**Kick-off: automatic pallet destacker**

Pallet-pooling depots still pull empty pallets off stacks by hand. They want an automatic destacker, with its own conveyor, that takes in full stacks and hands out single pallets.

**Pallets and output**
- Wooden pallets 1200 x 1000 x 144 mm, 28 kg dry, ten to a stack, travelling in the 1000 direction. The openings in the 1200 mm sides are 382 mm wide; the deck's underside is 122 mm up.
- 200 pallets an hour, two shifts.
- A lifted stack may weigh 500 kg, for wet or heavier pallets.
- Three stacks on the line at once: one in work, one waiting and one in reserve. The reserve must leave the track free for other stacks.

**Site**
- The neighbouring conveyors carry at 1000 mm.
- Room: 8.5 m along the track, 2.7 m across, 4.5 m clear height, moving stacks included.
- At most 2300 kg without pallets.
- Dry hall, 5 to 35 °C, with wood dust and splinters.
- 400 V three-phase, 6.6 kW of motors in all; air at 6 bar.
- The control cabinet and the fence belong to the site project.

**Safety**
- Losing power or air must not drop a stack.
- Fitters must be able to lock the lifted parts mechanically wherever they stand.

**Making it**
- Ten lines a year, at a production cost of 48,000 euros each.
- We are a steel fabricator with a small machine shop. There is no money for dies, moulds or patterns. The coating oven takes 4.3 x 2.0 x 1.2 m.

Please report every target as met, missed or still to be tested.

# The design

**Where the third stack goes**

A stack of ten is 1440 mm high, and the reserve must not block the track. A siding beside the track puts two pallets of 1200 mm side by side. That is 2.4 m before any frame or transfer drive, and I have 2.7 m. So the reserve goes overhead. With its lowest pallet 1560 mm above the chains it clears a full stack below by 120 mm.

I use two like towers over four like conveyor modules. One tower hands out pallets, the other holds the reserve, and a stack waits between them. Each carriage travels 1700 mm, from 80 below the grip height of the lowest pallet to 1620 above it.

Stacks pass through the towers' sides, so those stay open up to 2570 mm. A stack on the chains reaches 2440. The top is open too, because the reserve rises past it.

**Holding a pallet by its sides**

Friction pads would have to squeeze each side with 4.9 kN / (2 x 0.3) = 8.2 kN. I prefer hooks that reach under the deck through the side openings. Four fingers enter 70 mm. Swinging out 24 degrees takes them 86 mm clear of the pallet.

The hooks hang from a shaft under each carriage arm, 625 mm from the middle, so the load tries to open them. With the load at the fingertips, a side sees 2.45 kN x 195 mm = 480 N m. The cylinder acts 212 mm above the shaft and must hold 2.3 kN. At 6 bar a 63 bore gives 1.9 kN, which is too little; an 80 bore gives 3.0 kN. Electric actuators would also do it, but the cost aim favours four standard cylinders. Each has an end lock rated at 5 kN, so shut hooks stay shut without air.

The hook shaft is 48.3 x 4 tube, with 42 MPa of torsion at 480 N m and 71 MPa of bending at the rear hook; the 27 mm square that takes the lever is the weakest section, at about 120 MPa. A finger is 12 mm plate in S355. If one finger takes a whole side at its tip, 2.45 kN x 82 mm on a 112 mm width gives 75 MPa. Spherical bearings let the welded shaft be slightly bent.

**Lifting 500 kg that hangs in front of the posts**

The carriage with its hooks should weigh about 130 kg, so the chain carries 630 x 9.81 = 6.2 kN. A 125 bore air cylinder would lift that, but it would have to stop accurately at several heights. Two chains, one at each post, would need a cross shaft and equal tension. I take one 16B-1 roller chain in the middle, with a breaking load of 60 kN, almost ten times the working load.

An 18-tooth sprocket has a pitch radius of 73 mm, so the hoist needs 450 N m and, at 0.25 m/s, 1.5 kW. A 2.2 kW gearmotor at 43.3:1 gives about 610 N m, and its gearbox is rated at 820. The spring-applied brake holds 28 x 43.3 = 1210 N m.

The stack's centre is 782 mm in front of the chain. Rollers 760 mm apart in height take the moment: 4.9 x 782 / 760 = 5.0 kN, or 2.5 kN a roller from the payload. They run in two channels, 65 x 30 x 6, screwed and shimmed to the rear posts so that the posts' welding distortion doesn't reach the track.

The arms are 70 x 70 x 4 tube. Unbraced, an arm would droop about 4.8 mm at its front bearing under 1.46 kN over 1140 mm. A strut at 30 degrees shortens the free length to 361 mm and carries load to the upper beam.

The lower sprocket sits on a sliding plate that a spring draws down with about 440 N. If the carriage lands on something the plate rises; if the chain slackens or breaks it drops. Either way a fail-safe sensor stops the hoist.

**A tower that fits the oven**

A mast of rear posts alone would take 3.8 kN m from the payload at its feet. A four-post box spreads that, but a fully welded one is 1.76 x 1.68 x 3.85 m and doesn't go through the oven. So I weld a rear frame, a front frame, two side panels and two low ties, coat them, and join them with M12 bolts. The rear frame, the largest, is about 3.85 x 1.77 x 0.4 m. Sleeves welded into the tubes keep the bolts from crushing them.

Front posts are 80 x 80 x 3 and rear posts 80 x 100 x 4, all S235. At ten lines a year most other pieces follow the same way: sawn tube and bar, laser-cut plate and folded sheet, with turning and milling kept for what those can't make. Castings would need patterns.

**Moving stacks through the dust**

Two strands 1090 mm apart run under the pallet's outer blocks. Rollers would need more turning parts and would catch splinters. Straight-plated 10B-2 chain slides on HDPE bars instead. Each bar is fixed at one screw and slotted at the other, because plastic grows far more than steel.

At a friction of 0.3 a 500 kg stack needs 1.5 kN. At the drive sprockets' pitch radius of 63 mm that is 93 N m, against about 130 from a 0.55 kW gearmotor at 36:1. One cross shaft drives both strands, so they can't run out of step. It rides in sealed flange bearings and drops out downward with the gearmotor. The return chain is led to it by two small sprockets a side; one slides to set the tension.

A photocell stops the stack. Its bracket slides from 0 to 60 mm upstream to allow for run-on, so the conveyors need neither brake nor encoder.

**Wires, air and the fitter**

The hooks' valve and an input and output hub ride on the carriage, so only one 8 mm hose and one 6 mm cable cross to it, in a 28 mm conduit loop. Long 400 V runs lie in steel trunking; most other leads are clipped to the frame.

The rear frame is stood up first and takes hoist, tensioner and carriage while its front is open. Then come the chain, side panels, front frame and the remaining sensors. For service, 20 mm pins go through the rear posts into notches in the carriage's side plates. The post holes are four and a half notches apart, so one is always free.

**Check against the brief**

- Pallet and track height: met. The fingers, 112 mm wide, enter the 382 mm openings just under the deck at 122 mm, and the chains carry at 1000 mm.
- 200 an hour: to be tested. Hooks out and in take 2 s, carriage moves about 1.6 s and the pallet's 1 m run-out 4 s: 7.6 s of the 18 s available, before ramps and stack changes.
- 500 kg: to be tested. Hoist, hooks and conveyor carry it by calculation; the guides' screws, the frame and the welds await a proof load. That doesn't show fatigue: two shifts load the hooks some 3000 times a day, so their welds and the lever's square must be worked out for it before release.
- Three stacks with the track free: met, with 120 mm between reserve and passing stack.
- Length: met, 7.58 m of 8.5. Width: met, 2.40 m of 2.7, from front floor plates to hoist motor. Height: met, 4.06 m of 4.5, to the top of a stack at the end of travel.
- Mass: estimated at 1760 to 2000 kg; to be weighed.
- Supply: met, 2 x 2.2 + 4 x 0.55 = 6.6 kW at 400 V, with 6 bar air.
- Dust and temperature: sealed bearings and slotted bars are chosen for them; chain and bar wear over two shifts is to be tested. From 20 °C to either end of 5 to 35 °C a bar moves 1.2 m x 0.2 mm/(m K) x 15 K = 3.6 mm between its screws; the slot allows 6, so the bars meet that range.
- Power or air loss: to be tested on the first line. Brake and end locks hold the stack by calculation.
- Locking the carriage: missed until the carriage has the safety gear described below, because a fitter can't safely go in to pin it. The pins themselves find a notch over the whole travel by calculation, but thinly: where one pin hole closes, the next has been free for only 2 mm of travel, so the fit is to be tried on the first tower. The carriage can settle up to 42 mm before the pin bears, enough to crush a hand. So before any work on it, with the pins in and everyone outside the fence, the hoist lowers it onto them until the chain sensor stops the motor; the site project must program the hoist to do so before handover. The sensor then stays tripped, so to free the pins a key held at the cabinet overrides it for raising only, again with everyone outside the fence.
- Oven and tooling: met. Every weldment fits 4.3 x 2.0 x 1.2 m: besides the rear frame, the carriage is 1.51 x 1.34 x 0.86 and a conveyor frame 1.87 x 1.19 x 0.88. No piece needs a die, mould or pattern; the drilling jigs are made in the shop.
- Cost: still to be tested, as it isn't costed yet; that must be done against the 48,000 euros, safety gear included, before release. Standard cylinders, a single hoist chain, repeated towers and modules, and plain sawn and laser-cut pieces serve it.

The weak spot I can't accept is a broken hoist chain. The sensor stops the motor, but no pawl catches the carriage, so nobody may be inside the fence while it is up and unpinned. Yet a fitter has to go in to pin it, so before the towers are released for building the carriage needs a safety gear that catches it when the chain breaks. No line is delivered until the gear has held the loaded carriage in a drop on the first tower. The model still lacks this gear: what trips it, what it grips, and whether the guides, their screws and the frame bear the catch of 630 kg have yet to be worked out.

design.py (build123d, millimetres) builds the pieces and their assembly, and ends with product, the parts list, where each made piece names the folder of its shop programs. Its other words: bodies: what moves as one, the first standing still; joins: how the copies of a body hold; joints: a tree, each at 0 in the pose drawn; stops: copies that meet at the end of a range; loops: pins that close a linkage; couples: gears, screws, belts and cables; springs: their two ends; cables: drawn only; order: each copy with the way it comes from, and how far; show: about six seconds of the product at work; stands: false if it is held, hung or bolted down; mounted: what a wall, door or bench holds; carries: the load of its use; yearly: how many are made in a year; spec: the ratings, loads, sizes and flows of such a product; drives: what moves each axis; tools: tool points with their payload. Part 1 of 5:

FILE: design.py
"""Automatic pallet destacker: two lifting towers over four chain conveyor modules."""
from collections import namedtuple
from math import asin, atan2, cos, degrees, hypot, pi, radians, sin, sqrt, tan

from build123d import *


RIGHT, LEFT, REAR, FRONT, UP, DOWN = (1, 0, 0), (-1, 0, 0), (0, 1, 0), (0, -1, 0), (0, 0, 1), (0, 0, -1)
SIDES = (-1, 1)
STANDING = (Align.CENTER, Align.CENTER, Align.MIN)
HANGING = (Align.CENTER, Align.CENTER, Align.MAX)
Tube = namedtuple("Tube", "w h wall")  # EN 10219 hollow section with a corner radius of twice the wall, or a channel or angle
Bore = namedtuple("Bore", "kind d at along depth")  # drill, tap or blind (tapped)
Chain = namedtuple("Chain", "pitch roller height width tooth rows teeth tip_d")

# ---- Standard parts
PITCH = {3: 0.5, 4: 0.7, 6: 1, 8: 1.25, 10: 1.5, 12: 1.75, 14: 2, 16: 2, 20: 2.5, 25: 1.5}  # M25 x 1.5 is the conduit thread of EN 60423
CLEAR = {3: 3.4, 4: 4.5, 5: 5.5, 6: 6.6, 8: 9, 10: 11, 12: 13.5, 16: 17.5}
FLATS = {6: 10, 8: 13, 10: 16, 12: 18, 14: 21, 16: 24, 20: 30}
HEAD_H = {6: 4, 8: 5.3, 10: 6.4, 12: 7.5, 14: 8.8}
NUT_H, THIN_NUT_H = {6: 5.2, 10: 8.4, 12: 10.8, 16: 14.8}, {8: 4, 12: 4, 14: 7, 20: 10}
SOCKET = {3: 2.5, 4: 3, 8: 6}
WASHER_T, RING_LUG_T, RING_LUG_L, SPRING_WASHER_T = 2.5, 1, 22, 1.5
WIDE_WASHER = {10: (30, 10.5, WASHER_T), 12: (37, 13, 3)}  # ISO 7093: outside, bore, thickness
WIDE_T = WIDE_WASHER[12][2]
EARTH_BOSS_D, EARTH_BOSS_H = 16, 15  # stainless, its face capped while the frame is coated
RIVET_D, RIVET_L = {6: 9, 10: 13}, {6: 14, 10: 20}  # blind rivet nuts give a full thread in thin walls
CLIP_GAP, CLIP_W, CLIP_FOOT_T, CLIP_REACH = 3.5, 12, 1.6, 8  # DIN 3016; gap and reach from the cable's skin to the frame and to the screw
VENT_D, VENT_AT = 6, 100  # vent in each tube that is welded shut
CRUSH_TUBE = {8: (14, 2.5), 12: (20, 3)}  # diameter and wall of the sleeve where a bolt crosses a tube
CRUSH_HOLE = {bolt: d + 0.25 for bolt, (d, wall) in CRUSH_TUBE.items()}

# ---- Pallet and line
PALLET_W, PALLET_L, PALLET_H, BOARD_T, BLOCK, PALLET_CORNER = 1000, 1200, 144, 22, 145, 17
DECK_GAPS, DECK_GAP_W = (-250, -95, 95, 250), 45
STACK = 10
MODULE_PITCH, MODULE_SHIFT, CHAIN_TOP = 1900, 225, 1000
TOWER_X = (-MODULE_PITCH, MODULE_PITCH)
MODULE_X = [MODULE_SHIFT + k * MODULE_PITCH for k in (-2, -1, 0, 1)]
LIFTED = (1560, 0)  # each carriage above the height at which it grips the lowest pallet on the chains
LIFT_LOW, LIFT_HIGH = -80, 1620

# ---- Tower frame
TOWER_W, TOWER_H, FRONT_Y, REAR_Y = 1760, 3920, -860, 820
POST, REAR_POST, HEAD_RAIL = Tube(80, 80, 3), Tube(80, 100, 4), Tube(80, 80, 4)
TOP_RAIL, RAIL, BRACE = Tube(80, 80, 3), Tube(60, 60, 3), Tube(35, 35, 2)
MID_BEAM, LOW_BEAM, RAISED_BEAM = Tube(120, 100, 3), Tube(60, 120, 4), Tube(60, 80, 3)
CAP_T, FLAT_T, BRACE_LEG = 3, 8, 520
TIE_Z, LOW_BEAM_Z, MID_BEAM_Z, MID_RAIL_Z = 330, 1155, 2375, 2600
LOW_BEAM_L, RAISED_BEAM_L = 1700, 560
PANEL_BOLT_Z, TIE_BOLT_DZ, TIE_PLATE_H = (2740, 3035, 3435, 3730), 55, 160
SOLE_END_R, SOLE_T, SOLE_Z, STUD_DY, STUD_L = 23, 10, 70, 72, 150
FLOOR_W, FLOOR_L, FLOOR_T, FLOOR_HOLE_D, FLOOR_HOLE_AT = 120, 230, 20, 14, (42, 95)  # anchor holes that drill and socket reach past sole plate and ties
LOOP_W, LOOP_H, LOOP_X, ROD_D, ROD_BEND = 120, 50, 210, 10, 15
CABLE_BOW_W, CABLE_BOW_H, CABLE_BOW_Z = 490, 40, 665
CABLE_ROD_D, CABLE_ROD_W, CABLE_ROD_H, CABLE_ROD_BEND, CABLE_ROD_Y = 6, 1500, 25, 9, 832
TOP_BRACKET_W, TOP_BRACKET_L, TOP_BRACKET_X, TOP_BRACKET_Z = 80, 110, 710, 3902
POST_X = (TOWER_W - POST.w) / 2
INNER_X = TOWER_W / 2 - POST.w
RAIL_X = (TOWER_W - RAIL.w) / 2
POST_Y, REAR_POST_Y, RAIL_Y = FRONT_Y + POST.h / 2, REAR_Y - REAR_POST.h / 2, FRONT_Y + RAIL.w / 2
INNER_FRONT, INNER_REAR = FRONT_Y + POST.h, REAR_Y - REAR_POST.h
POST_Z = SOLE_Z + SOLE_T
POST_L = TOWER_H - CAP_T - POST_Z
SIDE_L = INNER_REAR - INNER_FRONT - 2 * FLAT_T
TOP_RAIL_Z, HEAD_RAIL_Y = TOWER_H - TOP_RAIL.h / 2, REAR_Y - POST.w / 2
CAGE_TOP, CAGE_BOTTOM, FLAT_Z = TOWER_H - TOP_RAIL.h, MID_RAIL_Z + RAIL.h / 2, MID_RAIL_Z - RAIL.h / 2
LOW_BEAM_TOP, LOW_BEAM_Y = LOW_BEAM_Z + LOW_BEAM.h / 2, REAR_Y + LOW_BEAM.w / 2
FRAME_BOLTS = [(RAIL_X, TIE_Z + k * TIE_BOLT_DZ) for k in SIDES] + [(POST_X, z) for z in PANEL_BOLT_Z]

# ---- Guides and stops
GUIDE, GUIDE_Z, GUIDE_L = Tube(65, 30, 6), 1255, 2530  # it ends 25 short of the buffers, so that they can be unscrewed
# Lugs welded behind each guide are screwed to bosses in the post; shims under them set the guides straight and parallel.
GUIDE_SCREW_Z, GUIDE_SCREW_Y = (1285, 1790, 2320, 2840, 3270, 3755), 800
GUIDE_LUG_W, GUIDE_LUG_H, GUIDE_LUG_T, GUIDE_SHIM = 30, 50, 12, 2
BOSS_D, BOSS_L = 20, REAR_POST.w - REAR_POST.wall
KEEPER_W, KEEPER_T, KEEPER_X, KEEPER_Z, KEEPER_DZ = 95, 8, 828, 1880, 28
STOP_W, STOP_L, STOP_T = 72, 80, 20
BUFFER_D, BUFFER_H, BUFFER_X, OVERTRAVEL = 50, 30, 753, 10
GUIDE_X, GUIDE_Y = INNER_X - GUIDE_SHIM, INNER_REAR + GUIDE.w / 2

# ---- Hoist
HOIST_CHAIN = Chain(25.4, 15.88, 21, 36, 16, (0,), 18, 157)  # ISO 606 16B-1
HOIST_R = HOIST_CHAIN.pitch / 2 / sin(pi / HOIST_CHAIN.teeth)
HOIST_X, HOIST_Y, HOIST_Z = -HOIST_R, 782.5, 3720
IDLER_Z = HOIST_Z - 99 * HOIST_CHAIN.pitch
HOIST_PLATE_Z, HOIST_PLATE_H, HOIST_FLANGE_W, HOIST_FLANGE_L = 3560, 320, 60, 1560  # flange welded on
MOTOR_FLANGE_D, MOTOR_FLANGE_T, MOTOR_SPIGOT_D, MOTOR_PCD, MOTOR_SHAFT_D, MOTOR_SHAFT_L = 250, 15, 180, 215, 40, 80  # IEC FF215
MOTOR_BOLTS = [(a * MOTOR_PCD / sqrt(8), b * MOTOR_PCD / sqrt(8)) for a in SIDES for b in SIDES]
HOIST_KEY = (12, 8, 70, 5)  # DIN 6885 A: width, height, length, depth in the shaft
HUB_D, HUB_END, SET_SCREW_AT = 80, 32, 24  # from the chain's middle plane
KEY_AT = REAR_Y + FLAT_T - MOTOR_SHAFT_L / 2 - HOIST_Y
SHEET_T, GUARD_W, GUARD_Y = 2, 184, 744
TOP_GUARD_SPAN, TOP_GUARD_FOOT, TOP_GUARD_STEP, TOP_GUARD_SCREW = (-88, 110), 33, -20, (112, 70)
LOW_GUARD_SPAN, LOW_GUARD_DEPTH = (-95, 75), 58
GUARD_TAB_W, GUARD_TAB_L, GUARD_TAB_Z = 9, 14, 42
# The idler's plate slides on four bushes, and a spring draws it down. A carriage that lands on something lifts it, a slack or
# broken chain lets it drop; 4 up or 8 down, its foot leaves the chain sensor and the hoist stops.
TENSION_W, TENSION_T, TENSION_TOP, TENSION_WAIST, TENSION_DROP = 260, 12, 60, 118, 154
TENSION_SLOT_X, TENSION_BOLT_Z, TENSION_RISE, TENSION_FALL, TENSION_BUSH_D, TENSION_PLAY = 107, (1135, 1190), 25, 22, 20, 0.5
TENSION_BUSH_L = TENSION_T + 1.2  # the thickest plate of EN 10029 class A still slides under the washers
TENSION_FOOT_W, TENSION_FOOT_L, TENSION_FOOT_Z = 60, 110, 1055
SPRING_D, SPRING_WIRE, SPRING_COILS, SPRING_FREE, SPRING_FITTED, SPRING_Y = 40, 6, 10, 128, 115, 905  # 440 N fitted, 1280 N at the stop
SEAT_T, SEAT_SPIGOT, SEAT_STUB, SEAT_CUP = 5, (26, 20), (16, 8), (8.5, 6)  # diameter and length of each
SPRING_BRACKET_W, SPRING_BRACKET_Z, SPRING_BRACKET_REACH, SPRING_BRACKET_DROP, SPRING_BRACKET_BEND = 50, 1232, 46, 205, 10
CHAIN_SENSOR_D, CHAIN_SENSOR_L, CHAIN_SENSOR_GAP, CHAIN_SENSOR_Z, CHAIN_SENSOR_SLOT = 12, 60, 2.5, TENSION_FOOT_Z + 4, 13
JACK_SCREW_L = 50
AXLE_D, AXLE_COLLAR_D, IDLER_W = 30, 40, 24  # bearing 3206
TENSION_Y = REAR_Y - TENSION_T
TENSION_BOLTS = [(HOIST_X + k * TENSION_SLOT_X, z) for k in SIDES for z in TENSION_BOLT_Z]
SPRING_Z = TENSION_FOOT_Z + TENSION_T + SEAT_T
AXLE_COLLAR_L = TENSION_Y - HOIST_Y - IDLER_W / 2
AXLE_SLEEVE_L = HOIST_Y - IDLER_W / 2 - GUARD_Y - SHEET_T
AXLE_L = AXLE_COLLAR_L + IDLER_W + AXLE_SLEEVE_L - 1

# ---- Carriage, at the height at which it grips the lowest pallet on the chains
BEAM, BEAM_Y, LOWER_Z, UPPER_Z = Tube(70, 70, 4), 700, 1540, 2025
ARM_X, ARM_TIP_Y, STRUT_ANGLE = 625, -520, 30
SIDE_X, SIDE_T, SIDE_Y, SIDE_Z = 741, 12, (660, 710, 812), (1320, 2180)
ROLLER_Z, ROLLER_D, ROLLER_H = (1370, 2130), 52.5, 27  # combined roller 4.053
ROLLER_PLATE, ROLLER_PLATE_HOLES = (50, 90, 10), [(8.5, 0, k * 35) for k in SIDES]  # its flange plate AP S
ROLLER_SCREWS = [(a * 15, b * 20) for a in SIDES for b in SIDES]  # unscrewed, a roller slides along the guide past the side plate and lifts out
ROLLER_SHIM = 1.5  # a pack, picked to leave 0.5 between thrust roller and guide
ROLLER_X = SIDE_X + SIDE_T + ROLLER_SHIM + ROLLER_PLATE[2]
ROLLER_LEAN = 0.25  # the overhung load puts the lower rollers on the guides' rear flanges and the upper on the front ones
ROLLERS = [(GUIDE_Y - k * ROLLER_LEAN, z) for k, z in zip(SIDES, ROLLER_Z)]
# For service, a pin goes from outside through each rear post into a notch of the side plate; the pins are parked in the low beam.
# The holes lie four and a half notches apart, so one of them is free wherever the carriage stands.
NOTCH_Z, NOTCHES, NOTCH_PITCH, NOTCH_H, NOTCH_DEPTH = 1390, 10, 80, 62, 25
SERVICE_D, SERVICE_L, SERVICE_HOLE, SERVICE_PARK_X = 20, 150, 20.5, 735
SERVICE_Z = [1700 + k * 4.5 * NOTCH_PITCH for k in range(6)]
LUG_T, LUG_W, LUG_Z, LUG_R, ANCHOR_DX, ANCHOR_DZ = 20, 100, 1480, 18, 30, 35
BEAM_FRONT, BEAM_BACK = BEAM_Y - BEAM.w / 2, BEAM_Y + BEAM.w / 2
ANCHOR_W, ANCHOR_L, ANCHOR_H, ANCHOR_GROOVE, ANCHOR_PIN_D = 90, 100, 40, 24, 8.4
ANCHOR_SCREWS = [(a * ANCHOR_DX, b * ANCHOR_DZ) for a in SIDES for b in SIDES]
ANCHOR_WEB = 2 * (BEAM_BACK + LUG_T + ANCHOR_H - HOIST_Y)
LINK_W, LINK_T, LINK_PIN_D = 25.58, 3.2, 8.28  # ISO 606 16B-1 connecting link, whose plates straddle the web
BEAM_TOP, BEAM_UNDER = LOWER_Z + BEAM.h / 2, LOWER_Z - BEAM.h / 2
ARM_L = BEAM_FRONT - ARM_TIP_Y - CAP_T
STRUT_L = (UPPER_Z - BEAM_TOP) / sin(radians(STRUT_ANGLE))

# ---- Hooks
SHAFT_D, SHAFT_WALL, SHAFT_Z = 48.3, 4, 1465  # EN 10220 tube
JOURNAL_D, BUSH_D, BUSH_L, BALL_D, BALL_L = 35, 55, 20, 47, 25  # ISO 12240-1 GE 35, which tilts 6 degrees
JOURNAL_SEAT_D, JOURNAL_END_D, JOURNAL_OUT, SQUARE, SQUARE_PLAY = JOURNAL_D + 0.01, JOURNAL_D - 0.2, 3, 27, 0.06  # seat k6
# Each journal is butt-welded to the tube, lying with it in vee blocks: the spigot backs the weld, the bevel takes it, the collar keeps it from the bearing.
SPIGOT_D, JOURNAL_IN, COLLAR_D, COLLAR_L, WELD_BEVEL = 38.8, 12, SHAFT_D, 22, 3.5
HANGER_W, HANGER_L, HANGER_Y, HANGER_DX = 66, 50, (-490, 716), 19
HANGER_BORE = 49
HOOK, HOOK_Y, HOOK_LEAN, HOOK_START, HOOK_OPEN = Tube(40, 100, 4), 290, 15, 18.5, 24
FINGER_L, FINGER_W, FINGER_TIP_W, FINGER_T, FINGER_ENTRY = 130, 112, 80, 12, 70
LEVER_L, LEVER_T, LEVER_Y, LEVER_HUB_R, LEVER_TIP_R = 220, 20, 745, 36, 22
END_WASHER_D, END_WASHER_T, END_PLAY = 50, 5, 1
CYLINDER_BORE, CYLINDER_STROKE, CYLINDER_W, CYLINDER_OUT, CYLINDER_Y = 80, 80, 93, 460, 708  # ISO 15552
PIN_D, EYE_W, PIN_SPACER_D, LEVER_PIN_L, LUG_PIN_L = 20, 25, 30, 50, 40  # ISO 7379
PORT_AT, PORT_H = (55, 225), 62
HANGER_RISE = BEAM_UNDER - SHAFT_Z
SEAT_DEPTH, BALL_OUT = BUSH_L + END_PLAY, (BALL_L - BUSH_L) / 2
COLLAR_Y = [y - k * (HANGER_L / 2 + BALL_OUT) for k, y in zip(SIDES, HANGER_Y)]
SHAFT_FRONT, SHAFT_REAR = COLLAR_Y[0] + COLLAR_L, COLLAR_Y[1] - COLLAR_L
SHAFT_L, SQUARE_L = SHAFT_REAR - SHAFT_FRONT, LEVER_T - 1
FRONT_JOURNAL_L, REAR_JOURNAL_L = JOURNAL_OUT + HANGER_L + BALL_OUT, LEVER_Y + SQUARE_L - COLLAR_Y[1]  # from the end to the collar
FINGER_Z = CHAIN_TOP + PALLET_H - BOARD_T
FINGER_X = PALLET_W / 2 - FINGER_ENTRY
LEAN_SIN, LEAN_COS = sin(radians(HOOK_LEAN)), cos(radians(HOOK_LEAN))
HOOK_L = (SHAFT_Z - FINGER_Z) / LEAN_COS
PIN_X, PIN_Z = ARM_X - LEVER_L * LEAN_SIN, SHAFT_Z + LEVER_L * LEAN_COS
PIVOT_X = PIN_X - CYLINDER_OUT

# ---- Sensors and supply
SENSOR_RAIL_W, SENSOR_RAIL_T, SENSOR_RAIL_X, SENSOR_RAIL_Z, SENSOR_RAIL_FOOT, SENSOR_RAIL_SCREW_Y = 45, 4, 120, 2355, 60, 860
STACK_SENSOR_Z, STACK_SENSOR_DZ, STACK_SENSOR_W, STACK_SENSOR_OUT = 3076, 25, 46, 28
STACK_SENSOR_DIP, SENSOR_TAB_W, SENSOR_TAB_H = 20, 50, 76  # it looks under the parked carriage's beam at a pallet's cross board
TOP_SENSOR_Z, TOP_SENSOR_DZ, TOP_SENSOR_REACH, TOP_SENSOR_PLUG = 3650, 20, 64, 20  # its face and its plug, from its screws
SENSOR_ROD_D, SENSOR_ROD_OUT, SENSOR_ROD_H, SENSOR_ROD_BEND, SENSOR_ROD_IN = 14, 35, 240, 21, 14
SENSOR_PAD_W, SENSOR_PAD_T = 40, 15
SENSOR_ROD_Z, PHOTOCELL_Z, SENSOR_ROD_THREAD = (1150, 2305), (1290, 2500), 26
SENSOR_ROD_CORNERS = [(0, -SENSOR_ROD_IN), (0, SENSOR_ROD_OUT), (SENSOR_ROD_H, SENSOR_ROD_OUT)]
PHOTOCELL_TURN, PHOTOCELL_DIP, PHOTOCELL_SWIVEL = 35, 30, 37
# The carriage passes beside the heads of the limit switches, so that it can't strike them on its way into the buffers.
SWITCH_W, SWITCH_GAP, SWITCH_REACH, SWITCH_DX, SWITCH_PLUG, SWITCH_TAIL, SWITCH_BRACKET_X, BRACKET_T = 40, 12, 86, 15, 30, 21, -714, 6
TOP_SWITCH_X, TOP_SWITCH_Z = SWITCH_GAP + SWITCH_W / 2 - SIDE_X, SIDE_Z[1] + LIFT_HIGH + SWITCH_REACH
TOP_SENSOR_X = -SIDE_X - SIDE_T - SWITCH_GAP - TOP_SENSOR_REACH  # it faces the outside of the left side plate
LOW_SWITCH_Y, LOW_SWITCH_Z = BEAM_BACK + SWITCH_GAP + SWITCH_W / 2, BEAM_UNDER + LIFT_LOW - SWITCH_REACH
TROUGH, TROUGH_X, TROUGH_Z, TROUGH_L, TROUGH_SCREW_Z = Tube(35, 35, 2), 714, 2240, 1360, (MID_BEAM_Z, 3585)
CONDUIT_D, CONDUIT_X, CONDUIT_Y, CONDUIT_TOP, FITTING_H = 28, 558, 796, 3390, 60  # the loop sinks with the carriage
TROUGH_CORNER = CONDUIT_D / 2 + TROUGH.wall
FITTING_PAD, CONDUIT_FOOT_Z = 38, TROUGH_Z - FITTING_H - FLAT_T - 2
BOX_PLATE, BOX_X, BOX_Y, BOX_Z, BOX, BOX_DEPTH, BOX_SCREW_DZ, GLAND_H = 215, 866, 950, 1495, 200, 80, 60, 20
GLANDS = [(x, y) for x in (806, 846) for y in (900, 960, 1020)] + [(826, 930), (826, 990)]
BOX_EARTH, STOP_BUTTON_IN = (40, -100), 38
INPUT_X, INPUT_SCREW_DX, INPUT_PORTS = 430, 155, [-135 + 30 * k for k in range(10)]  # eight ports, then fieldbus and supply
HUB_X, HUB_SCREW_DX, HUB_PORTS, HUB_PORT_OUT, HUB_PORT_Z = 150, 60, (-39, -13, 13, 39), 35, 14
AIR_X, AIR_SCREW_DX, AIR_PORT, VALVE_SCREW_DX, VALVE_PORTS = (470, 630), 45, (45, -13, 30), 45, (10, 30)  # air unit, safety valve
# Steel trunking for the 400 V cables: width, depth, length.
POST_TRUNKING, RAIL_TRUNKING, TRUNKING_T = (60, 40, 1760), (40, 25, 590), 0.8
POST_TRUNKING_X, POST_TRUNKING_Z, POST_TRUNKING_ENTRY = 802, 1720, 2289
STAND_OFF_D, STAND_OFF_X, STAND_OFF_Z = 16, 820, (1800, 3380)
RAIL_TRUNKING_X, RAIL_TRUNKING_Z, RAIL_TRUNKING_SCREWS = (-855, -155), 923, (60, 530)  # from a module's middle

# ---- Conveyor module, x from its middle
DRIVE_CHAIN = Chain(15.875, 10.16, 15, 36, 9, (-8.3, 8.3), 25, 135)  # ISO 606 10B-2 with straight plates
DRIVE_R = DRIVE_CHAIN.pitch / 2 / sin(pi / DRIVE_CHAIN.teeth)
STRAND_Y, CHANNEL, CHANNEL_L, CHANNEL_TOP = 545, Tube(80, 80, 4), 1740, 950
LEG, LEG_X, LEG_Z, LEG_PLATE_T, FOOT_D, FOOT_H = Tube(80, 80, 2), 740, 132, 20, 130, 170
CHEEK_T, CHEEK_GAP, NOSE_X, NOSE_R = 4, 50, 905, 28
RETURN_CHAIN = DRIVE_CHAIN._replace(teeth=11, tip_d=64.6)
WHEEL_R = RETURN_CHAIN.pitch / 2 / sin(pi / RETURN_CHAIN.teeth)
WHEEL_W, WHEEL_HUB_D, WHEEL_BORE, WHEEL_RING_D, WHEEL_BOLT_HOLE = 26, 38, 15, 20.5, 10.5  # two bearings 6002
SLEEVE_D, SLEEVE_L, SLEEVE_BORE, SLEEVE_SPIGOT, SNUB_FLANGE = 20, (CHEEK_GAP - WHEEL_W) / 2, 10.25, (WHEEL_BORE - 0.02, 12), (38, 10)
WEAR_W, WEAR_H, TRACK_W, WEAR_SCREW_X, WEAR_SCREW_D, WEAR_SLOT, WEAR_SEAT, WEAR_SEAT_D = 48, 40, 38, 600, 8, 8.4, 25, 14
WEAR_L = 1720  # leaves the plastic room to grow toward the nose sprockets
DRIVE_X, DRIVE_Z, DRIVE_SHAFT_D = -83, 775, 30
SPROCKET_KEY, GEARBOX_KEY, SPROCKET_KEY_AT = (8, 7, 32, 4), (8, 7, 100, 4), 10  # DIN 6885 A
SHAFT_COLLAR_D, SHAFT_COLLAR_L = 54, 15
SNUB_DX, SNUB_Z, SNUB_TRAVEL = 102, 850, 40
JACK_LUG_W, JACK_LUG_H, SNUB_JACK_L = 32, 24, 60
APRON_W, APRON_T, APRON_Z, APRON_SLOT, BEARING_BOLTS = 290, 15, 745, 36, 117  # UCFL 206
HOOD_W, HOOD_L, HOOD_TOP, HOOD_H = 400, 1004, 935, 250
HOOD_BAR, HOOD_BAR_DX, HOOD_SCREW_Y = Tube(40, 40, 3), 160, 400
CHAIN_GUARD_TOP, CHAIN_GUARD_WING, CHAIN_GUARD_STEP, CHAIN_GUARD_SCREW_Z = 895, 78, 835, 883
GEARBOX_Y, GEARBOX_L, HOLLOW_L = 430, 110, 120
# The gearbox's lug floats between two rubber buffers, which a shoulder screw presses from 20 to 18.5.
TORQUE_LUG_T, TORQUE_LUG_AT, TORQUE_BUFFER, TORQUE_SCREW_L, TAB_W, TAB_T = 12, 26, (40, 12.5, 18.5), 55, 25, 20
# The stop sensor stands upstream of a centred stack's edge by the stack's run-on; its slot gives 0 to 60. It looks up at a slant, so that dust slides off.
RUN_ON, RUN_ON_MOST, STOP_SENSOR_TILT = 18, 60, 45
STOP_SENSOR_X, STOP_SENSOR_Z, STOP_SENSOR_DX, STOP_SENSOR_T, STOP_SENSOR_OUT = PALLET_W / 2 - MODULE_SHIFT - RUN_ON, 918, 12.7, 12, 31
STOP_BRACKET_W, STOP_BRACKET_T, STOP_BRACKET_LEGS, STOP_BRACKET_SCREWS = 36, 3, (50, 115), (42, 62)
STOP_BRACKET_X = STOP_SENSOR_X - STOP_SENSOR_T / 2 - STOP_BRACKET_T / 2
EARTH_X, EARTH_Z = (-840, 660), 885
CHANNEL_UNDER = CHANNEL_TOP - CHANNEL.h
CROSS_L, CROSS_Z = 2 * STRAND_Y - CHANNEL.w, CHANNEL_UNDER - RAIL.h / 2 - 5
NOSE_Z = CHAIN_TOP - DRIVE_CHAIN.height / 2 - WHEEL_R
HOOD_BAR_Z = HOOD_TOP - SHEET_T - HOOD_BAR.h / 2
DRIVE_SHAFT_L = 2 * (STRAND_Y + HUB_END)
HOLLOW_Y, TORQUE_TOP = GEARBOX_Y - GEARBOX_L / 2, DRIVE_Z + TORQUE_SCREW_L / 2
TAB_L = HOOD_BAR_Z - HOOD_BAR.h / 2 - TORQUE_TOP
KEYSEATS = [(SPROCKET_KEY, s * (STRAND_Y + SPROCKET_KEY_AT)) for s in SIDES] + [(GEARBOX_KEY, HOLLOW_Y)]
WHEELS = [(NOSE_X, NOSE_Z), (-NOSE_X, NOSE_Z), (DRIVE_X - SNUB_DX, SNUB_Z), (DRIVE_X + SNUB_DX, SNUB_Z)]


# ======== Features that many pieces share

def at(x=0, y=0, z=0, up=UP, across=None):
    """A place whose z points along up and whose x points along across."""
    return Plane((x, y, z), across or (REAR if abs(up[0]) == 1 else RIGHT), up).location


def drill(bores):
    """Cuts holes in the piece that is being built."""
    for kind, d, start, along, depth in bores:
        with Locations(at(*start, along)):
            Cylinder(d / 2, depth, align=STANDING, mode=Mode.SUBTRACT)
            if kind == "blind":
                Cylinder((d - PITCH[d]) / 2, depth + 3 * PITCH[d], align=STANDING, mode=Mode.SUBTRACT)


def wall_bore(kind, d, section, face, z, offset=0, through=False):
    """A hole in the wall of a tube that looks along face, or through both walls."""
    span = section.w if face[0] else section.h
    start = (face[0] * span / 2, offset, z) if face[0] else (offset, face[1] * span / 2, z)
    return Bore(kind, d, start, tuple(-v for v in face), span if through else section.wall + 1)


def plate_bores(kind, d, thickness, points):
    return [Bore(kind, d, (x, y, thickness), DOWN, thickness) for x, y in points]


def vent(section, face=FRONT):
    return [wall_bore("drill", VENT_D, section, face, VENT_AT)]


def box_tube(section, end, bores, mitres=(0, 0), start=0):
    """A hollow section along z, sawn at start and end."""
    with BuildPart() as tube:
        with BuildSketch(Plane.XY.offset(start - section.w)):
            RectangleRounded(section.w, section.h, 2 * section.wall)
            RectangleRounded(section.w - 2 * section.wall, section.h - 2 * section.wall, section.wall, mode=Mode.SUBTRACT)
        extrude(amount=end - start + 2 * section.w)
        for z, mitre, keep in zip((start, end), mitres, (Keep.TOP, Keep.BOTTOM)):
            split(bisect_by=Plane((0, 0, z), z_dir=(-tan(radians(mitre)), 0, 1)), keep=keep)
        drill(bores)
    return tube.part


def channel(section, length, bores):
    """A channel along z with its back on y = 0."""
    with BuildPart() as bar:
        with BuildSketch():
            Rectangle(section.w, section.h, align=(Align.CENTER, Align.MIN))
            with Locations((0, section.wall)):
                Rectangle(section.w - 2 * section.wall, section.h, align=(Align.CENTER, Align.MIN), mode=Mode.SUBTRACT)
        extrude(amount=length)
        drill(bores)
    return bar.part


def plate(width, length, thickness, corner, holes=(), bores=(), centre=(0, 0)):
    """A rectangular plate with cut holes (d, x, y) and drilled ones."""
    with BuildPart() as part:
        with BuildSketch():
            with Locations(centre):
                RectangleRounded(width, length, corner)
            for d, x, y in holes:
                with Locations((x, y)):
                    Circle(d / 2, mode=Mode.SUBTRACT)
        extrude(amount=thickness)
        drill(bores)
    return part.part


def cap(section):
    return plate(section.w, section.h, CAP_T, 2 * section.wall)


def ring(outer, inner, length):
    with BuildPart() as part:
        with BuildSketch():
            Circle(outer / 2)
            Circle(inner / 2, mode=Mode.SUBTRACT)
        extrude(amount=length)
    return part.part


def pipe(d, wall, length):
    return ring(d, d - 2 * wall, length)


def turned(profile):
    """A piece turned about z, from the diameters and heights (d, z) of its outline."""
    with BuildPart() as part:
        with BuildSketch(Plane.XZ):
            Polygon((0, profile[0][1]), *[(d / 2, z) for d, z in profile], (0, profile[-1][1]), align=None)
        revolve(axis=Axis.Z)
    return part.part


def parallel_key(key, shaft_d, z=0):
    """A key as it lies in the +y side of a shaft along z."""
    width, height, length, depth = key
    with BuildPart() as part:
        with BuildSketch(Plane((0, shaft_d / 2 - depth, z), UP, REAR)):
            SlotOverall(length, width)
        extrude(amount=height)
    return part.part


def keyway(key, shaft_d, length):
    """Cuts the key's way through the hub that is being built."""
    width, height, _, depth = key
    Box(width, shaft_d / 2 + height - depth + 0.3, 2 * length, align=(Align.CENTER, Align.MIN, Align.CENTER), mode=Mode.SUBTRACT)


def fold_section(corners, thickness, radius, y):
    """The section of a folded sheet at y, from the corners (x, z) of its middle line."""
    with BuildSketch(Plane.XZ.offset(-y)) as section:
        with BuildLine():
            middle = FilletPolyline(*corners, radius=radius + thickness / 2, mode=Mode.PRIVATE)
        for edge in middle.edges():
            across = [(edge % u).rotate(Axis.Z, 90) * thickness / 2 for u in (0, 0.5, 1)]
            skins = [[edge @ u + n * k for u, n in zip((0, 0.5, 1), across)] for k in SIDES]
            with BuildLine():
                for a, b, c in skins:
                    Line(a, c) if edge.geom_type == GeomType.LINE else ThreePointArc(a, b, c)
                Line(skins[0][0], skins[1][0])
                Line(skins[0][2], skins[1][2])
            make_face()
    return section.sketch


def bent_rod(d, radius, corners):
    with BuildPart() as rod:
        with BuildLine(Plane.XZ):
            FilletPolyline(*corners, radius=radius)
        with BuildSketch(Plane((corners[0][0], 0, corners[0][1]))):
            Circle(d / 2)
        sweep()
    return rod.part


def bow_corners(width, height):
    return [(-width / 2, 0), (-width / 2, height), (width / 2, height), (width / 2, 0)]


# ======== Tower frame

def post_bores(section, side):
    return [wall_bore("drill", CRUSH_HOLE[12], section, FRONT, z - POST_Z, side * (x - POST_X), through=True) for x, z in FRAME_BOLTS]


def rear_post_bores(side):
    return (post_bores(REAR_POST, side)
            + [wall_bore("drill", BOSS_D + 0.25, REAR_POST, (-side, 0, 0), z - POST_Z, GUIDE_SCREW_Y - REAR_POST_Y) for z in GUIDE_SCREW_Z]
            + [wall_bore("drill", SERVICE_HOLE, REAR_POST, (-side, 0, 0), z - POST_Z, GUIDE_SCREW_Y - REAR_POST_Y, through=True) for z in SERVICE_Z]
            + [wall_bore("drill", RIVET_D[6], REAR_POST, FRONT, KEEPER_Z + k * KEEPER_DZ - POST_Z, side * (KEEPER_X - POST_X)) for k in SIDES])


def flange_bore(kind, d, side, x, z):
    """A hole in the front or rear flange of a conveyor rail."""
    return Bore(kind, d, (-side * CHANNEL.w / 2, CHANNEL_TOP - z, CHANNEL_L / 2 + x), (side, 0, 0), CHANNEL.wall)


def rail_bores(side):
    return ([Bore("drill", 6.1, (0, 0, CHANNEL_L / 2 + k * WEAR_SCREW_X), REAR, CHANNEL.wall) for k in SIDES]
            + [flange_bore("drill", RIVET_D[6], side, DRIVE_X + k * HOOD_BAR_DX, CHAIN_GUARD_SCREW_Z) for k in SIDES])


MID_BEAM_L = TOWER_W - 2 * CAP_T
# The cutting list of the hollow sections: section, end, holes, mitres, start.
TUBES = {
    "front_post": (POST, POST_L, post_bores(POST, 1) + vent(POST, LEFT)),
    "left_rear_post": (REAR_POST, POST_L, rear_post_bores(-1)),
    "right_rear_post": (REAR_POST, POST_L, rear_post_bores(1)),
    "front_top_rail": (TOP_RAIL, 2 * INNER_X, vent(TOP_RAIL)),
    "head_rail": (HEAD_RAIL, 2 * INNER_X, [wall_bore("drill", RIVET_D[10], HEAD_RAIL, FRONT, INNER_X + s * BUFFER_X, REAR_POST_Y - HEAD_RAIL_Y) for s in SIDES]
                  + [wall_bore("tap", 4, HEAD_RAIL, LEFT, INNER_X + TOP_SWITCH_X + k * SWITCH_DX, TOP_SWITCH_Z - TOP_RAIL_Z) for k in SIDES]),
    "front_rail": (RAIL, 2 * INNER_X, vent(RAIL)),
    "side_top_rail": (TOP_RAIL, SIDE_L, vent(TOP_RAIL)),
    "side_rail": (RAIL, SIDE_L, vent(RAIL)),
    "rear_tie": (RAIL, LOW_BEAM_L, vent(RAIL)),
    "brace": (BRACE, BRACE_LEG * sqrt(2), vent(BRACE, LEFT), (-45, 45)),
    "middle_beam": (MID_BEAM, MID_BEAM_L, [wall_bore("drill", RIVET_D[6], MID_BEAM, LEFT, MID_BEAM_L / 2 + x) for x in (SENSOR_RAIL_X, TROUGH_X)]
                    + [wall_bore("drill", RIVET_D[6], MID_BEAM, RIGHT, MID_BEAM_L / 2 + INPUT_X + k * INPUT_SCREW_DX) for k in SIDES]
                    + [wall_bore("tap", 4, MID_BEAM, RIGHT, MID_BEAM_L / 2 + STAND_OFF_X)]),
    "low_beam": (LOW_BEAM, LOW_BEAM_L, [wall_bore("drill", CRUSH_HOLE[12], LOW_BEAM, LEFT, LOW_BEAM_L / 2 + x, z - LOW_BEAM_Z, through=True) for x, z in TENSION_BOLTS]
                 + [wall_bore("drill", RIVET_D[6], LOW_BEAM, RIGHT, LOW_BEAM_L / 2 + x + k * AIR_SCREW_DX) for x in AIR_X for k in SIDES]
                 + [wall_bore("drill", SERVICE_HOLE, LOW_BEAM, REAR, LOW_BEAM_L / 2 + s * SERVICE_PARK_X, through=True) for s in SIDES]),
    "raised_beam": (RAISED_BEAM, RAISED_BEAM_L, vent(RAISED_BEAM, RIGHT)),
    "lower_beam": (BEAM, 2 * SIDE_X, [wall_bore("drill", CRUSH_HOLE[8], BEAM, REAR, SIDE_X + s * ARM_X + k * HANGER_DX, HANGER_Y[1] - BEAM_Y, through=True) for s in SIDES for k in SIDES]
                   + [wall_bore("tap", 4, BEAM, REAR, SIDE_X + k * VALVE_SCREW_DX) for k in SIDES]
                   + [wall_bore("tap", 4, BEAM, FRONT, SIDE_X + HUB_X + k * HUB_SCREW_DX) for k in SIDES]),
    "upper_beam": (BEAM, 2 * SIDE_X, vent(BEAM)),
    "arm": (BEAM, ARM_L, [wall_bore("drill", CRUSH_HOLE[8], BEAM, REAR, BEAM_FRONT - HANGER_Y[0], k * HANGER_DX, through=True) for k in SIDES] + vent(BEAM)),
    "strut": (BRACE, STRUT_L, vent(BRACE, LEFT), (-STRUT_ANGLE, 90 - STRUT_ANGLE)),
    "hook": (HOOK, HOOK_L, [wall_bore("drill", VENT_D, HOOK, LEFT, z) for z in (HOOK_START + 15, HOOK_L - 10)], (0, -HOOK_LEAN), HOOK_START),  # drains for plating
    "leg": (LEG, CHANNEL_UNDER - LEG_Z, []),
    "cross_member": (RAIL, CROSS_L, vent(RAIL)),
    "hood_bar": (HOOD_BAR, CROSS_L, [wall_bore("drill", RIVET_D[6], HOOD_BAR, REAR, CROSS_L / 2 + k * HOOD_SCREW_Y) for k in SIDES]),
}
# The cutting list of the round tubes: diameter, wall, length.
PIPES = {
    "front_post_sleeve": (*CRUSH_TUBE[12], POST.h),
    "rear_post_sleeve": (*CRUSH_TUBE[12], REAR_POST.h),
    "low_beam_sleeve": (*CRUSH_TUBE[12], LOW_BEAM.w),
    "hanger_sleeve": (*CRUSH_TUBE[8], BEAM.h),
    "hook_shaft": (SHAFT_D, SHAFT_WALL, SHAFT_L),
}
# The cutting list of the channels: section, length, holes.
CHANNELS = {
    "guide": (GUIDE, GUIDE_L, []),
    "front_conveyor_rail": (CHANNEL, CHANNEL_L, rail_bores(-1) + [flange_bore("tap", 4, 1, STOP_BRACKET_X + x, STOP_SENSOR_Z) for x in STOP_BRACKET_SCREWS]),
    "rear_conveyor_rail": (CHANNEL, CHANNEL_L, rail_bores(1) + [flange_bore("tap", 4, 1, x + dx, RAIL_TRUNKING_Z) for x in RAIL_TRUNKING_X for dx in RAIL_TRUNKING_SCREWS]),
}
# The drilled and tapped holes of the other pieces.
BORES = {
    "floor_plate": plate_bores("tap", 16, FLOOR_T, [(0, k * STUD_DY) for k in SIDES]) + plate_bores("drill", FLOOR_HOLE_D, FLOOR_T, [(k * FLOOR_HOLE_AT[0], k * FLOOR_HOLE_AT[1]) for k in SIDES]),
    "sensor_pad": plate_bores("tap", SENSOR_ROD_D, SENSOR_PAD_T, [(0, 0)]),
    "sensor_flat": plate_bores("tap", 4, FLAT_T, [(TOP_SENSOR_X + POST_X, TOP_SENSOR_Z + k * TOP_SENSOR_DZ - FLAT_Z) for k in SIDES]),
    "hoist_plate": plate_bores("tap", 6, FLAT_T, [(HOIST_X + k * TOP_GUARD_SCREW[0], TOP_GUARD_SCREW[1]) for k in SIDES] + [(TROUGH_X, TROUGH_SCREW_Z[1] - HOIST_Z)]),
    "hoist_flange": plate_bores("tap", 6, FLAT_T, [(SENSOR_RAIL_X, SENSOR_RAIL_SCREW_Y - REAR_Y - FLAT_T)]),
    "stop_plate": plate_bores("tap", 10, STOP_T, [(BUFFER_X - INNER_X, 0)]),
    "switch_bracket": plate_bores("tap", 4, FLAT_T, [(k * SWITCH_DX, 0) for k in SIDES]),
    "post_boss": [Bore("blind", 12, (0, 0, 0), UP, 24)],
    "stand_off": [Bore("blind", 4, (0, 0, 0), UP, 10)],
    "guide_lug": plate_bores("drill", CLEAR[12], GUIDE_LUG_T, [(0, 0)]),
    "spring_bracket": [Bore("tap", 8, (0, 0, 0), UP, FLAT_T)],
    "sensor_rail": [],
    "idler_axle": [Bore("blind", 10, (0, 0, AXLE_L), DOWN, 25)],
    "side_plate": plate_bores("drill", CLEAR[8], SIDE_T, [(y + dy - GUIDE_Y, z + dz - LOWER_Z) for y, z in ROLLERS for dy, dz in ROLLER_SCREWS]),
    "lug_plate": (plate_bores("tap", 16, LUG_T, [(s * PIVOT_X, PIN_Z - LOWER_Z) for s in SIDES])
                  + plate_bores("tap", 12, LUG_T, ANCHOR_SCREWS)),
    "chain_anchor": plate_bores("drill", CLEAR[12], ANCHOR_H, ANCHOR_SCREWS) + plate_bores("drill", ANCHOR_PIN_D, ANCHOR_H, [(0, k * 1.5 * HOIST_CHAIN.pitch) for k in SIDES]),
    "conduit_bracket": plate_bores("tap", 25, FLAT_T, [(0, 0)]),
    "cable_trough": [Bore("drill", CLEAR[6], (TROUGH_CORNER, 0, z - TROUGH_Z), REAR, TROUGH.wall) for z in TROUGH_SCREW_Z],
    "conduit_foot": plate_bores("tap", 25, FLAT_T, [(0, 0)]),
    "hanger": [Bore("blind", 8, (k * HANGER_DX, HANGER_RISE, HANGER_L / 2), FRONT, 14) for k in SIDES],
    "hook_shaft": [Bore("drill", VENT_D, (0, -SHAFT_D / 2, z), REAR, SHAFT_WALL + 1) for z in (JOURNAL_IN + VENT_D, SHAFT_L - JOURNAL_IN - VENT_D)],  # drains for plating
    "rear_journal": [Bore("blind", 10, (0, 0, 0), UP, 23)],
    "lever": plate_bores("tap", 16, LEVER_T, [(LEVER_L, 0)]),
    "leg_plate": plate_bores("tap", 20, LEG_PLATE_T, [(0, 0)]),
    "torque_tab": [Bore("blind", 10, (0, 0, 0), UP, 20)],
    "jack_lug": plate_bores("tap", 8, FLAT_T, [(0, 0)]),
    "stop_bracket": [Bore("tap", 3, (-STOP_BRACKET_T / 2, k * STOP_SENSOR_DX * cos(radians(STOP_SENSOR_TILT)), STOP_SENSOR_OUT + k * STOP_SENSOR_DX * sin(radians(STOP_SENSOR_TILT))),
                          RIGHT, STOP_BRACKET_T) for k in SIDES],
    "apron": plate_bores("tap", 14, APRON_T, [(k * BEARING_BOLTS / 2, 0) for k in SIDES]) + plate_bores("drill", WHEEL_BOLT_HOLE, APRON_T, [(-SNUB_DX, SNUB_Z - DRIVE_Z)]),
}
# The folded sheets: corners of the middle line, thickness, inside radius.
GUARD_HALF, GUARD_DEEP, HOOD_HALF = (GUARD_W - SHEET_T) / 2, REAR_Y - GUARD_Y - SHEET_T / 2, (HOOD_W - SHEET_T) / 2
SENSOR_RAIL_L = HOIST_PLATE_Z - SENSOR_RAIL_T / 2 - SENSOR_RAIL_Z


def u_fold(half, depth):
    return [(-half, depth), (-half, SHEET_T / 2), (half, SHEET_T / 2), (half, depth)]


FOLDS = {
    "top_guard": ([(-GUARD_HALF - TOP_GUARD_FOOT, GUARD_DEEP), *u_fold(GUARD_HALF, GUARD_DEEP), (GUARD_HALF + TOP_GUARD_FOOT, GUARD_DEEP)], SHEET_T, SHEET_T),
    "low_guard": (u_fold(GUARD_HALF, LOW_GUARD_DEPTH + GUARD_TAB_L), SHEET_T, SHEET_T),
    "hood": (u_fold(HOOD_HALF, HOOD_H), SHEET_T, SHEET_T),
    "chain_guard": (u_fold(HOOD_HALF, CHAIN_GUARD_WING), SHEET_T, SHEET_T),
    "spring_bracket": ([(-SPRING_D / 2, FLAT_T / 2), (SPRING_BRACKET_REACH, FLAT_T / 2), (SPRING_BRACKET_REACH, SPRING_BRACKET_DROP)], FLAT_T, SPRING_BRACKET_BEND),
    "stop_bracket": ([(0, STOP_BRACKET_LEGS[0]), (0, STOP_BRACKET_T / 2), (STOP_BRACKET_LEGS[1], STOP_BRACKET_T / 2)], STOP_BRACKET_T, STOP_BRACKET_T),
    "sensor_rail": ([(0, SENSOR_RAIL_T / 2), (SENSOR_RAIL_L, SENSOR_RAIL_T / 2), (SENSOR_RAIL_L, SENSOR_RAIL_FOOT)], SENSOR_RAIL_T, SENSOR_RAIL_T),
}


def make_front_post():
    return box_tube(*TUBES["front_post"])


def make_left_rear_post():
    return box_tube(*TUBES["left_rear_post"])


def make_right_rear_post():
    return box_tube(*TUBES["right_rear_post"])


def make_front_top_rail():
    return box_tube(*TUBES["front_top_rail"])


def make_head_rail():
    return box_tube(*TUBES["head_rail"])


def make_front_rail():
    return box_tube(*TUBES["front_rail"])


def make_side_top_rail():
    return box_tube(*TUBES["side_top_rail"])


def make_side_rail():
    return box_tube(*TUBES["side_rail"])


def make_rear_tie():
    return box_tube(*TUBES["rear_tie"])


def make_brace():
    return box_tube(*TUBES["brace"])


def make_middle_beam():
    return box_tube(*TUBES["middle_beam"])


def make_low_beam():
    return box_tube(*TUBES["low_beam"])


def make_raised_beam():
    return box_tube(*TUBES["raised_beam"])


def make_lower_beam():
    return box_tube(*TUBES["lower_beam"])


def make_upper_beam():
    return box_tube(*TUBES["upper_beam"])


def make_arm():
    return box_tube(*TUBES["arm"])


def make_strut():
    return box_tube(*TUBES["strut"])


def make_leg():
    return box_tube(*TUBES["leg"])


def make_cross_member():
    return box_tube(*TUBES["cross_member"])


def make_hood_bar():
    return box_tube(*TUBES["hood_bar"])


def make_guide():
    return channel(*CHANNELS["guide"])


def make_guide_lug():
    with BuildPart() as lug:
        Box(GUIDE_LUG_W, GUIDE_LUG_H, GUIDE_LUG_T, align=STANDING)
        drill(BORES["guide_lug"])
    return lug.part


def make_guide_shim():
    """Lies under guide and lug; its slot lets it in from the front while the screw is slack."""
    with BuildPart() as shim:
        with BuildSketch():
            with Locations((-GUIDE.w / 2, 0)):
                RectangleRounded(GUIDE.w + GUIDE_LUG_W, GUIDE_LUG_H, 3)
            with Locations((GUIDE_LUG_W / 2, 0)):
                SlotCenterToCenter(GUIDE_LUG_W, CLEAR[12], mode=Mode.SUBTRACT)
        extrude(amount=GUIDE_SHIM)
    return shim.part


def tapped_bar(d, length, bores):
    with BuildPart() as bar:
        Cylinder(d / 2, length, align=STANDING)
        drill(bores)
    return bar.part


def make_post_boss():
    """Stands on the post's far wall and ends flush with the near one."""
    return tapped_bar(BOSS_D, BOSS_L, BORES["post_boss"])


def make_stand_off():
    return tapped_bar(STAND_OFF_D, MID_BEAM.w, BORES["stand_off"])


def make_cable_trough():
    """An angle, open on the side where the conduit's loop leaves it."""
    with BuildPart() as trough:
        with BuildSketch():
            Rectangle(TROUGH.w, TROUGH.wall, align=Align.MIN)
            Rectangle(TROUGH.wall, TROUGH.h, align=Align.MIN)
        extrude(amount=TROUGH_L)
        drill(BORES["cable_trough"])
    return trough.part


def make_front_conveyor_rail():
    return channel(*CHANNELS["front_conveyor_rail"])


def make_rear_conveyor_rail():
    return channel(*CHANNELS["rear_conveyor_rail"])


def make_front_post_sleeve():
    return pipe(*PIPES["front_post_sleeve"])


def make_rear_post_sleeve():
    return pipe(*PIPES["rear_post_sleeve"])


def make_low_beam_sleeve():
    return pipe(*PIPES["low_beam_sleeve"])


def make_front_post_cap():
    return cap(POST)


def make_rear_post_cap():
    return cap(REAR_POST)


def make_middle_beam_cap():
    return cap(MID_BEAM)


def make_low_beam_cap():
    return cap(LOW_BEAM)


def make_raised_beam_cap():
    return cap(RAISED_BEAM)


def make_tie_cap():
    return cap(RAIL)


def make_arm_cap():
    return cap(BEAM)


def make_floor_plate():
    return plate(FLOOR_W, FLOOR_L, FLOOR_T, 10, (), BORES["floor_plate"])


def make_sole_plate():
    r = 2 * REAR_POST.wall
    half = [(POST.w / 2 - r, REAR_POST.h / 2 - r / 2, r), (0, STUD_DY, SOLE_END_R), (r - POST.w / 2, REAR_POST.h / 2 - r / 2, r)]
    with BuildPart() as sole:
        extrude(wrap(half + [(-x, -y, radius) for x, y, radius in half]), SOLE_T, dir=UP)
        drill(plate_bores("drill", CLEAR[16], SOLE_T, [(0, k * STUD_DY) for k in SIDES]))
    return sole.part

def make_panel_flat(bores=()):
    height = TOWER_H - FLAT_Z
    return plate(POST.w, height, FLAT_T, 3, [(CLEAR[12], 0, z - FLAT_Z) for z in PANEL_BOLT_Z], bores, (0, height / 2))


def make_sensor_flat():
    return make_panel_flat(BORES["sensor_flat"])


def make_tie_plate():
    return plate(RAIL.w, TIE_PLATE_H, FLAT_T, 5, [(CLEAR[12], 0, k * TIE_BOLT_DZ) for k in SIDES])


def make_hoist_plate():
    holes = ([(MOTOR_SPIGOT_D + 0.5, HOIST_X, 0)] + [(CLEAR[12], HOIST_X + x, z) for x, z in MOTOR_BOLTS]
             + [(32, s * POST_X, PANEL_BOLT_Z[-1] - HOIST_Z) for s in SIDES])  # the last pair lets a socket reach the top frame bolts
    return plate(TOWER_W - 20, HOIST_PLATE_H, FLAT_T, 5, holes, BORES["hoist_plate"], (0, HOIST_PLATE_Z + HOIST_PLATE_H / 2 - HOIST_Z))


def make_hoist_flange():
    return plate(HOIST_FLANGE_L, HOIST_FLANGE_W, FLAT_T, 3, (), BORES["hoist_flange"], (0, HOIST_FLANGE_W / 2))


def make_stop_plate():
    return plate(STOP_W, STOP_L, STOP_T, 3, (), BORES["stop_plate"], (-STOP_W / 2, 0))


def make_guide_keeper():
    return plate(KEEPER_W, KEEPER_W, KEEPER_T, 5, [(CLEAR[6] + 0.4, 0, k * KEEPER_DZ) for k in SIDES])


def make_box_plate():
    return plate(BOX_PLATE, BOX_PLATE, BRACKET_T, 3, [(CLEAR[6], 0, k * BOX_SCREW_DZ) for k in SIDES] + [(CLEAR[6], *BOX_EARTH)], centre=(REAR_Y + BOX_PLATE / 2 - BOX_Y, -15))


def make_switch_bracket():
    back, foot = REAR_Y - LOW_SWITCH_Y, LOW_BEAM_Z - LOW_SWITCH_Z
    with BuildPart() as bracket:
        with BuildSketch():
            Polygon((-23, 55), (-23, -20), (-38, -50), (-38, foot + 50), (back - 25, foot - 20), (back, foot - 20), (back, foot + 50), (23, foot + 55), (23, 55), align=None)
        extrude(amount=FLAT_T)
        drill(BORES["switch_bracket"])
    return bracket.part


def make_lifting_loop():
    return bent_rod(ROD_D, ROD_BEND, bow_corners(LOOP_W, LOOP_H))


def make_cable_bow():
    return bent_rod(ROD_D, ROD_BEND, bow_corners(CABLE_BOW_W, CABLE_BOW_H))


def make_cable_rod():
    return bent_rod(CABLE_ROD_D, CABLE_ROD_BEND, bow_corners(CABLE_ROD_W, CABLE_ROD_H))


def make_top_bracket():
    return plate(TOP_BRACKET_W, TOP_BRACKET_L, FLAT_T, 5)


def make_sensor_pad():
    return plate(SENSOR_PAD_W, SENSOR_PAD_W, SENSOR_PAD_T, 5, (), BORES["sensor_pad"])


def make_conduit_foot():
    """Reaches from the back of the right rear post, behind the carriage, to the fixed end of the conduit."""
    half, post, front, width = FITTING_PAD / 2, POST_X - TROUGH_X, REAR_Y - CONDUIT_Y, 25
    with BuildPart() as foot:
        with BuildSketch():
            Polygon((-half, 0), (half, 0), (half, front), (post, front), (post, front + width), (-half, front + width), align=None)
            Circle(half)
        extrude(amount=FLAT_T)
        drill(BORES["conduit_foot"])
    return foot.part


def make_sensor_rod():
    return bent_rod(SENSOR_ROD_D, SENSOR_ROD_BEND, SENSOR_ROD_CORNERS)


def make_sensor_rail():
    with BuildPart() as rail:
        extrude(fold_section(*FOLDS["sensor_rail"], -SENSOR_RAIL_W / 2), SENSOR_RAIL_W, dir=REAR)
        drill(plate_bores("drill", CLEAR[6], SENSOR_RAIL_T, [(MID_BEAM_Z - SENSOR_RAIL_Z, 0)]) + BORES["sensor_rail"])
        drill([Bore("drill", CLEAR[6], (HOIST_PLATE_Z - SENSOR_RAIL_Z, 0, SENSOR_RAIL_SCREW_Y - REAR_Y + SENSOR_RAIL_T), LEFT, SENSOR_RAIL_T)])
    return rail.part


def make_sensor_tab():
    dip = radians(STACK_SENSOR_DIP)
    holes = [(CLEAR[6], STACK_SENSOR_OUT - k * STACK_SENSOR_DZ * sin(dip), k * STACK_SENSOR_DZ * cos(dip)) for k in SIDES]
    return plate(SENSOR_TAB_W, SENSOR_TAB_H, SENSOR_RAIL_T, 3, holes, centre=(SENSOR_TAB_W / 2, 0))


# ======== Hoist

def make_top_guard():
    low, high = TOP_GUARD_SPAN
    with BuildPart() as guard:
        extrude(fold_section(*FOLDS["top_guard"], low), high - low, dir=REAR)
        with Locations((0, (low + TOP_GUARD_STEP) / 2, GUARD_DEEP - 3 * SHEET_T)):
            Box(2 * GUARD_W, TOP_GUARD_STEP - low, 4 * SHEET_T, align=STANDING, mode=Mode.SUBTRACT)
        drill([Bore("drill", CLEAR[6] + 1, (k * TOP_GUARD_SCREW[0], TOP_GUARD_SCREW[1], REAR_Y - GUARD_Y), DOWN, SHEET_T) for k in SIDES])
    return guard.part


def make_low_guard():
    low, high = LOW_GUARD_SPAN
    with BuildPart() as guard:
        extrude(fold_section(*FOLDS["low_guard"], low), high - low, dir=REAR)
        with Locations(*[(0, GUARD_TAB_Z + k * (GUARD_TAB_W + GUARD_W) / 2, LOW_GUARD_DEPTH) for k in SIDES]):
            Box(2 * GUARD_W, GUARD_W, GUARD_TAB_L, align=STANDING, mode=Mode.SUBTRACT)  # leaves two tabs that keep it from turning
        drill(plate_bores("drill", CLEAR[10], SHEET_T, [(0, 0)]))
    return guard.part


def make_tension_plate():
    low, high = TENSION_BOLT_Z[0] - TENSION_RISE - IDLER_Z, TENSION_BOLT_Z[1] + TENSION_FALL - IDLER_Z
    with BuildPart() as slide:
        with BuildSketch() as outline:
            half = [(TENSION_FOOT_W / 2 + TENSION_T, -TENSION_DROP), (TENSION_W / 2, -TENSION_WAIST), (TENSION_W / 2, TENSION_TOP)]
            Polygon(*half, *[(-x, y) for x, y in reversed(half)], align=None)
            fillet(outline.vertices(), 8)
            Circle(AXLE_D / 2 + 0.2, mode=Mode.SUBTRACT)
            with Locations(*[(k * TENSION_SLOT_X, (low + high) / 2) for k in SIDES]):
                SlotOverall(high - low + TENSION_BUSH_D, TENSION_BUSH_D + TENSION_PLAY, rotation=90, mode=Mode.SUBTRACT)
            with Locations(*[(k * GUARD_HALF, GUARD_TAB_Z) for k in SIDES]):
                Circle(GUARD_TAB_W / 2 + 1, mode=Mode.SUBTRACT)
        extrude(amount=TENSION_T)
    return slide.part


def make_tension_foot():
    return plate(TENSION_FOOT_W, TENSION_FOOT_L, TENSION_T, 3, [(SEAT_STUB[0] + 0.5, 0, SPRING_Y - REAR_Y)], centre=(0, TENSION_FOOT_L / 2))


def make_spring_bracket():
    """Bears the jack screw over the spring, and the chain sensor in a slot, down which it follows the chain's wear."""
    with BuildPart() as bracket:
        extrude(fold_section(*FOLDS["spring_bracket"], -SPRING_BRACKET_W / 2), SPRING_BRACKET_W, dir=REAR)
        with BuildSketch(Plane.YZ.offset(SPRING_BRACKET_REACH)):
            with Locations((0, SPRING_BRACKET_Z - CHAIN_SENSOR_Z + CHAIN_SENSOR_SLOT / 2)):
                SlotCenterToCenter(CHAIN_SENSOR_SLOT, CHAIN_SENSOR_D + 0.5, rotation=90)
        extrude(amount=FLAT_T, both=True, mode=Mode.SUBTRACT)
        drill(BORES["spring_bracket"])
    return bracket.part


def make_tension_spring():
    return pipe(SPRING_D, SPRING_WIRE, SPRING_FITTED)


AXLE_SEAT_D, AXLE_SPIGOT_L, LEAD_IN = AXLE_D - 0.04, TENSION_T - 2, 1


def stub(d, length, z, way, lead_in=LEAD_IN):
    """The outline of a chamfered stub that stands out up or down from z, in rising order."""
    return [(d, z), (d, z + way * (length - lead_in)), (d - 2 * lead_in, z + way * length)][::way]


def journal_profile(length):
    seat, weld = length - BALL_L, length + COLLAR_L
    return [*stub(JOURNAL_END_D, seat - LEAD_IN, seat - LEAD_IN, -1), (JOURNAL_SEAT_D, seat), (JOURNAL_SEAT_D, length),
            (COLLAR_D, length), (COLLAR_D, weld - WELD_BEVEL), (COLLAR_D - 2 * WELD_BEVEL, weld), *stub(SPIGOT_D, JOURNAL_IN, weld, 1)]


# The outlines of the turned pieces.
PROFILES = {
    "spring_seat": [*stub(*SEAT_STUB, 0, -1), (SPRING_D, 0), (SPRING_D, SEAT_T), *stub(*SEAT_SPIGOT, SEAT_T, 1)],
    "front_journal": journal_profile(FRONT_JOURNAL_L),
    "rear_journal": journal_profile(REAR_JOURNAL_L),
    "roller_sleeve": [(SLEEVE_D, 0), (SLEEVE_D, SLEEVE_L), *stub(*SLEEVE_SPIGOT, SLEEVE_L, 1, 0.5)],
    "snub_sleeve": [(SNUB_FLANGE[0], 0), SNUB_FLANGE, (SLEEVE_D, SNUB_FLANGE[1]), (SLEEVE_D, SLEEVE_L), *stub(*SLEEVE_SPIGOT, SLEEVE_L, 1, 0.5)],
}
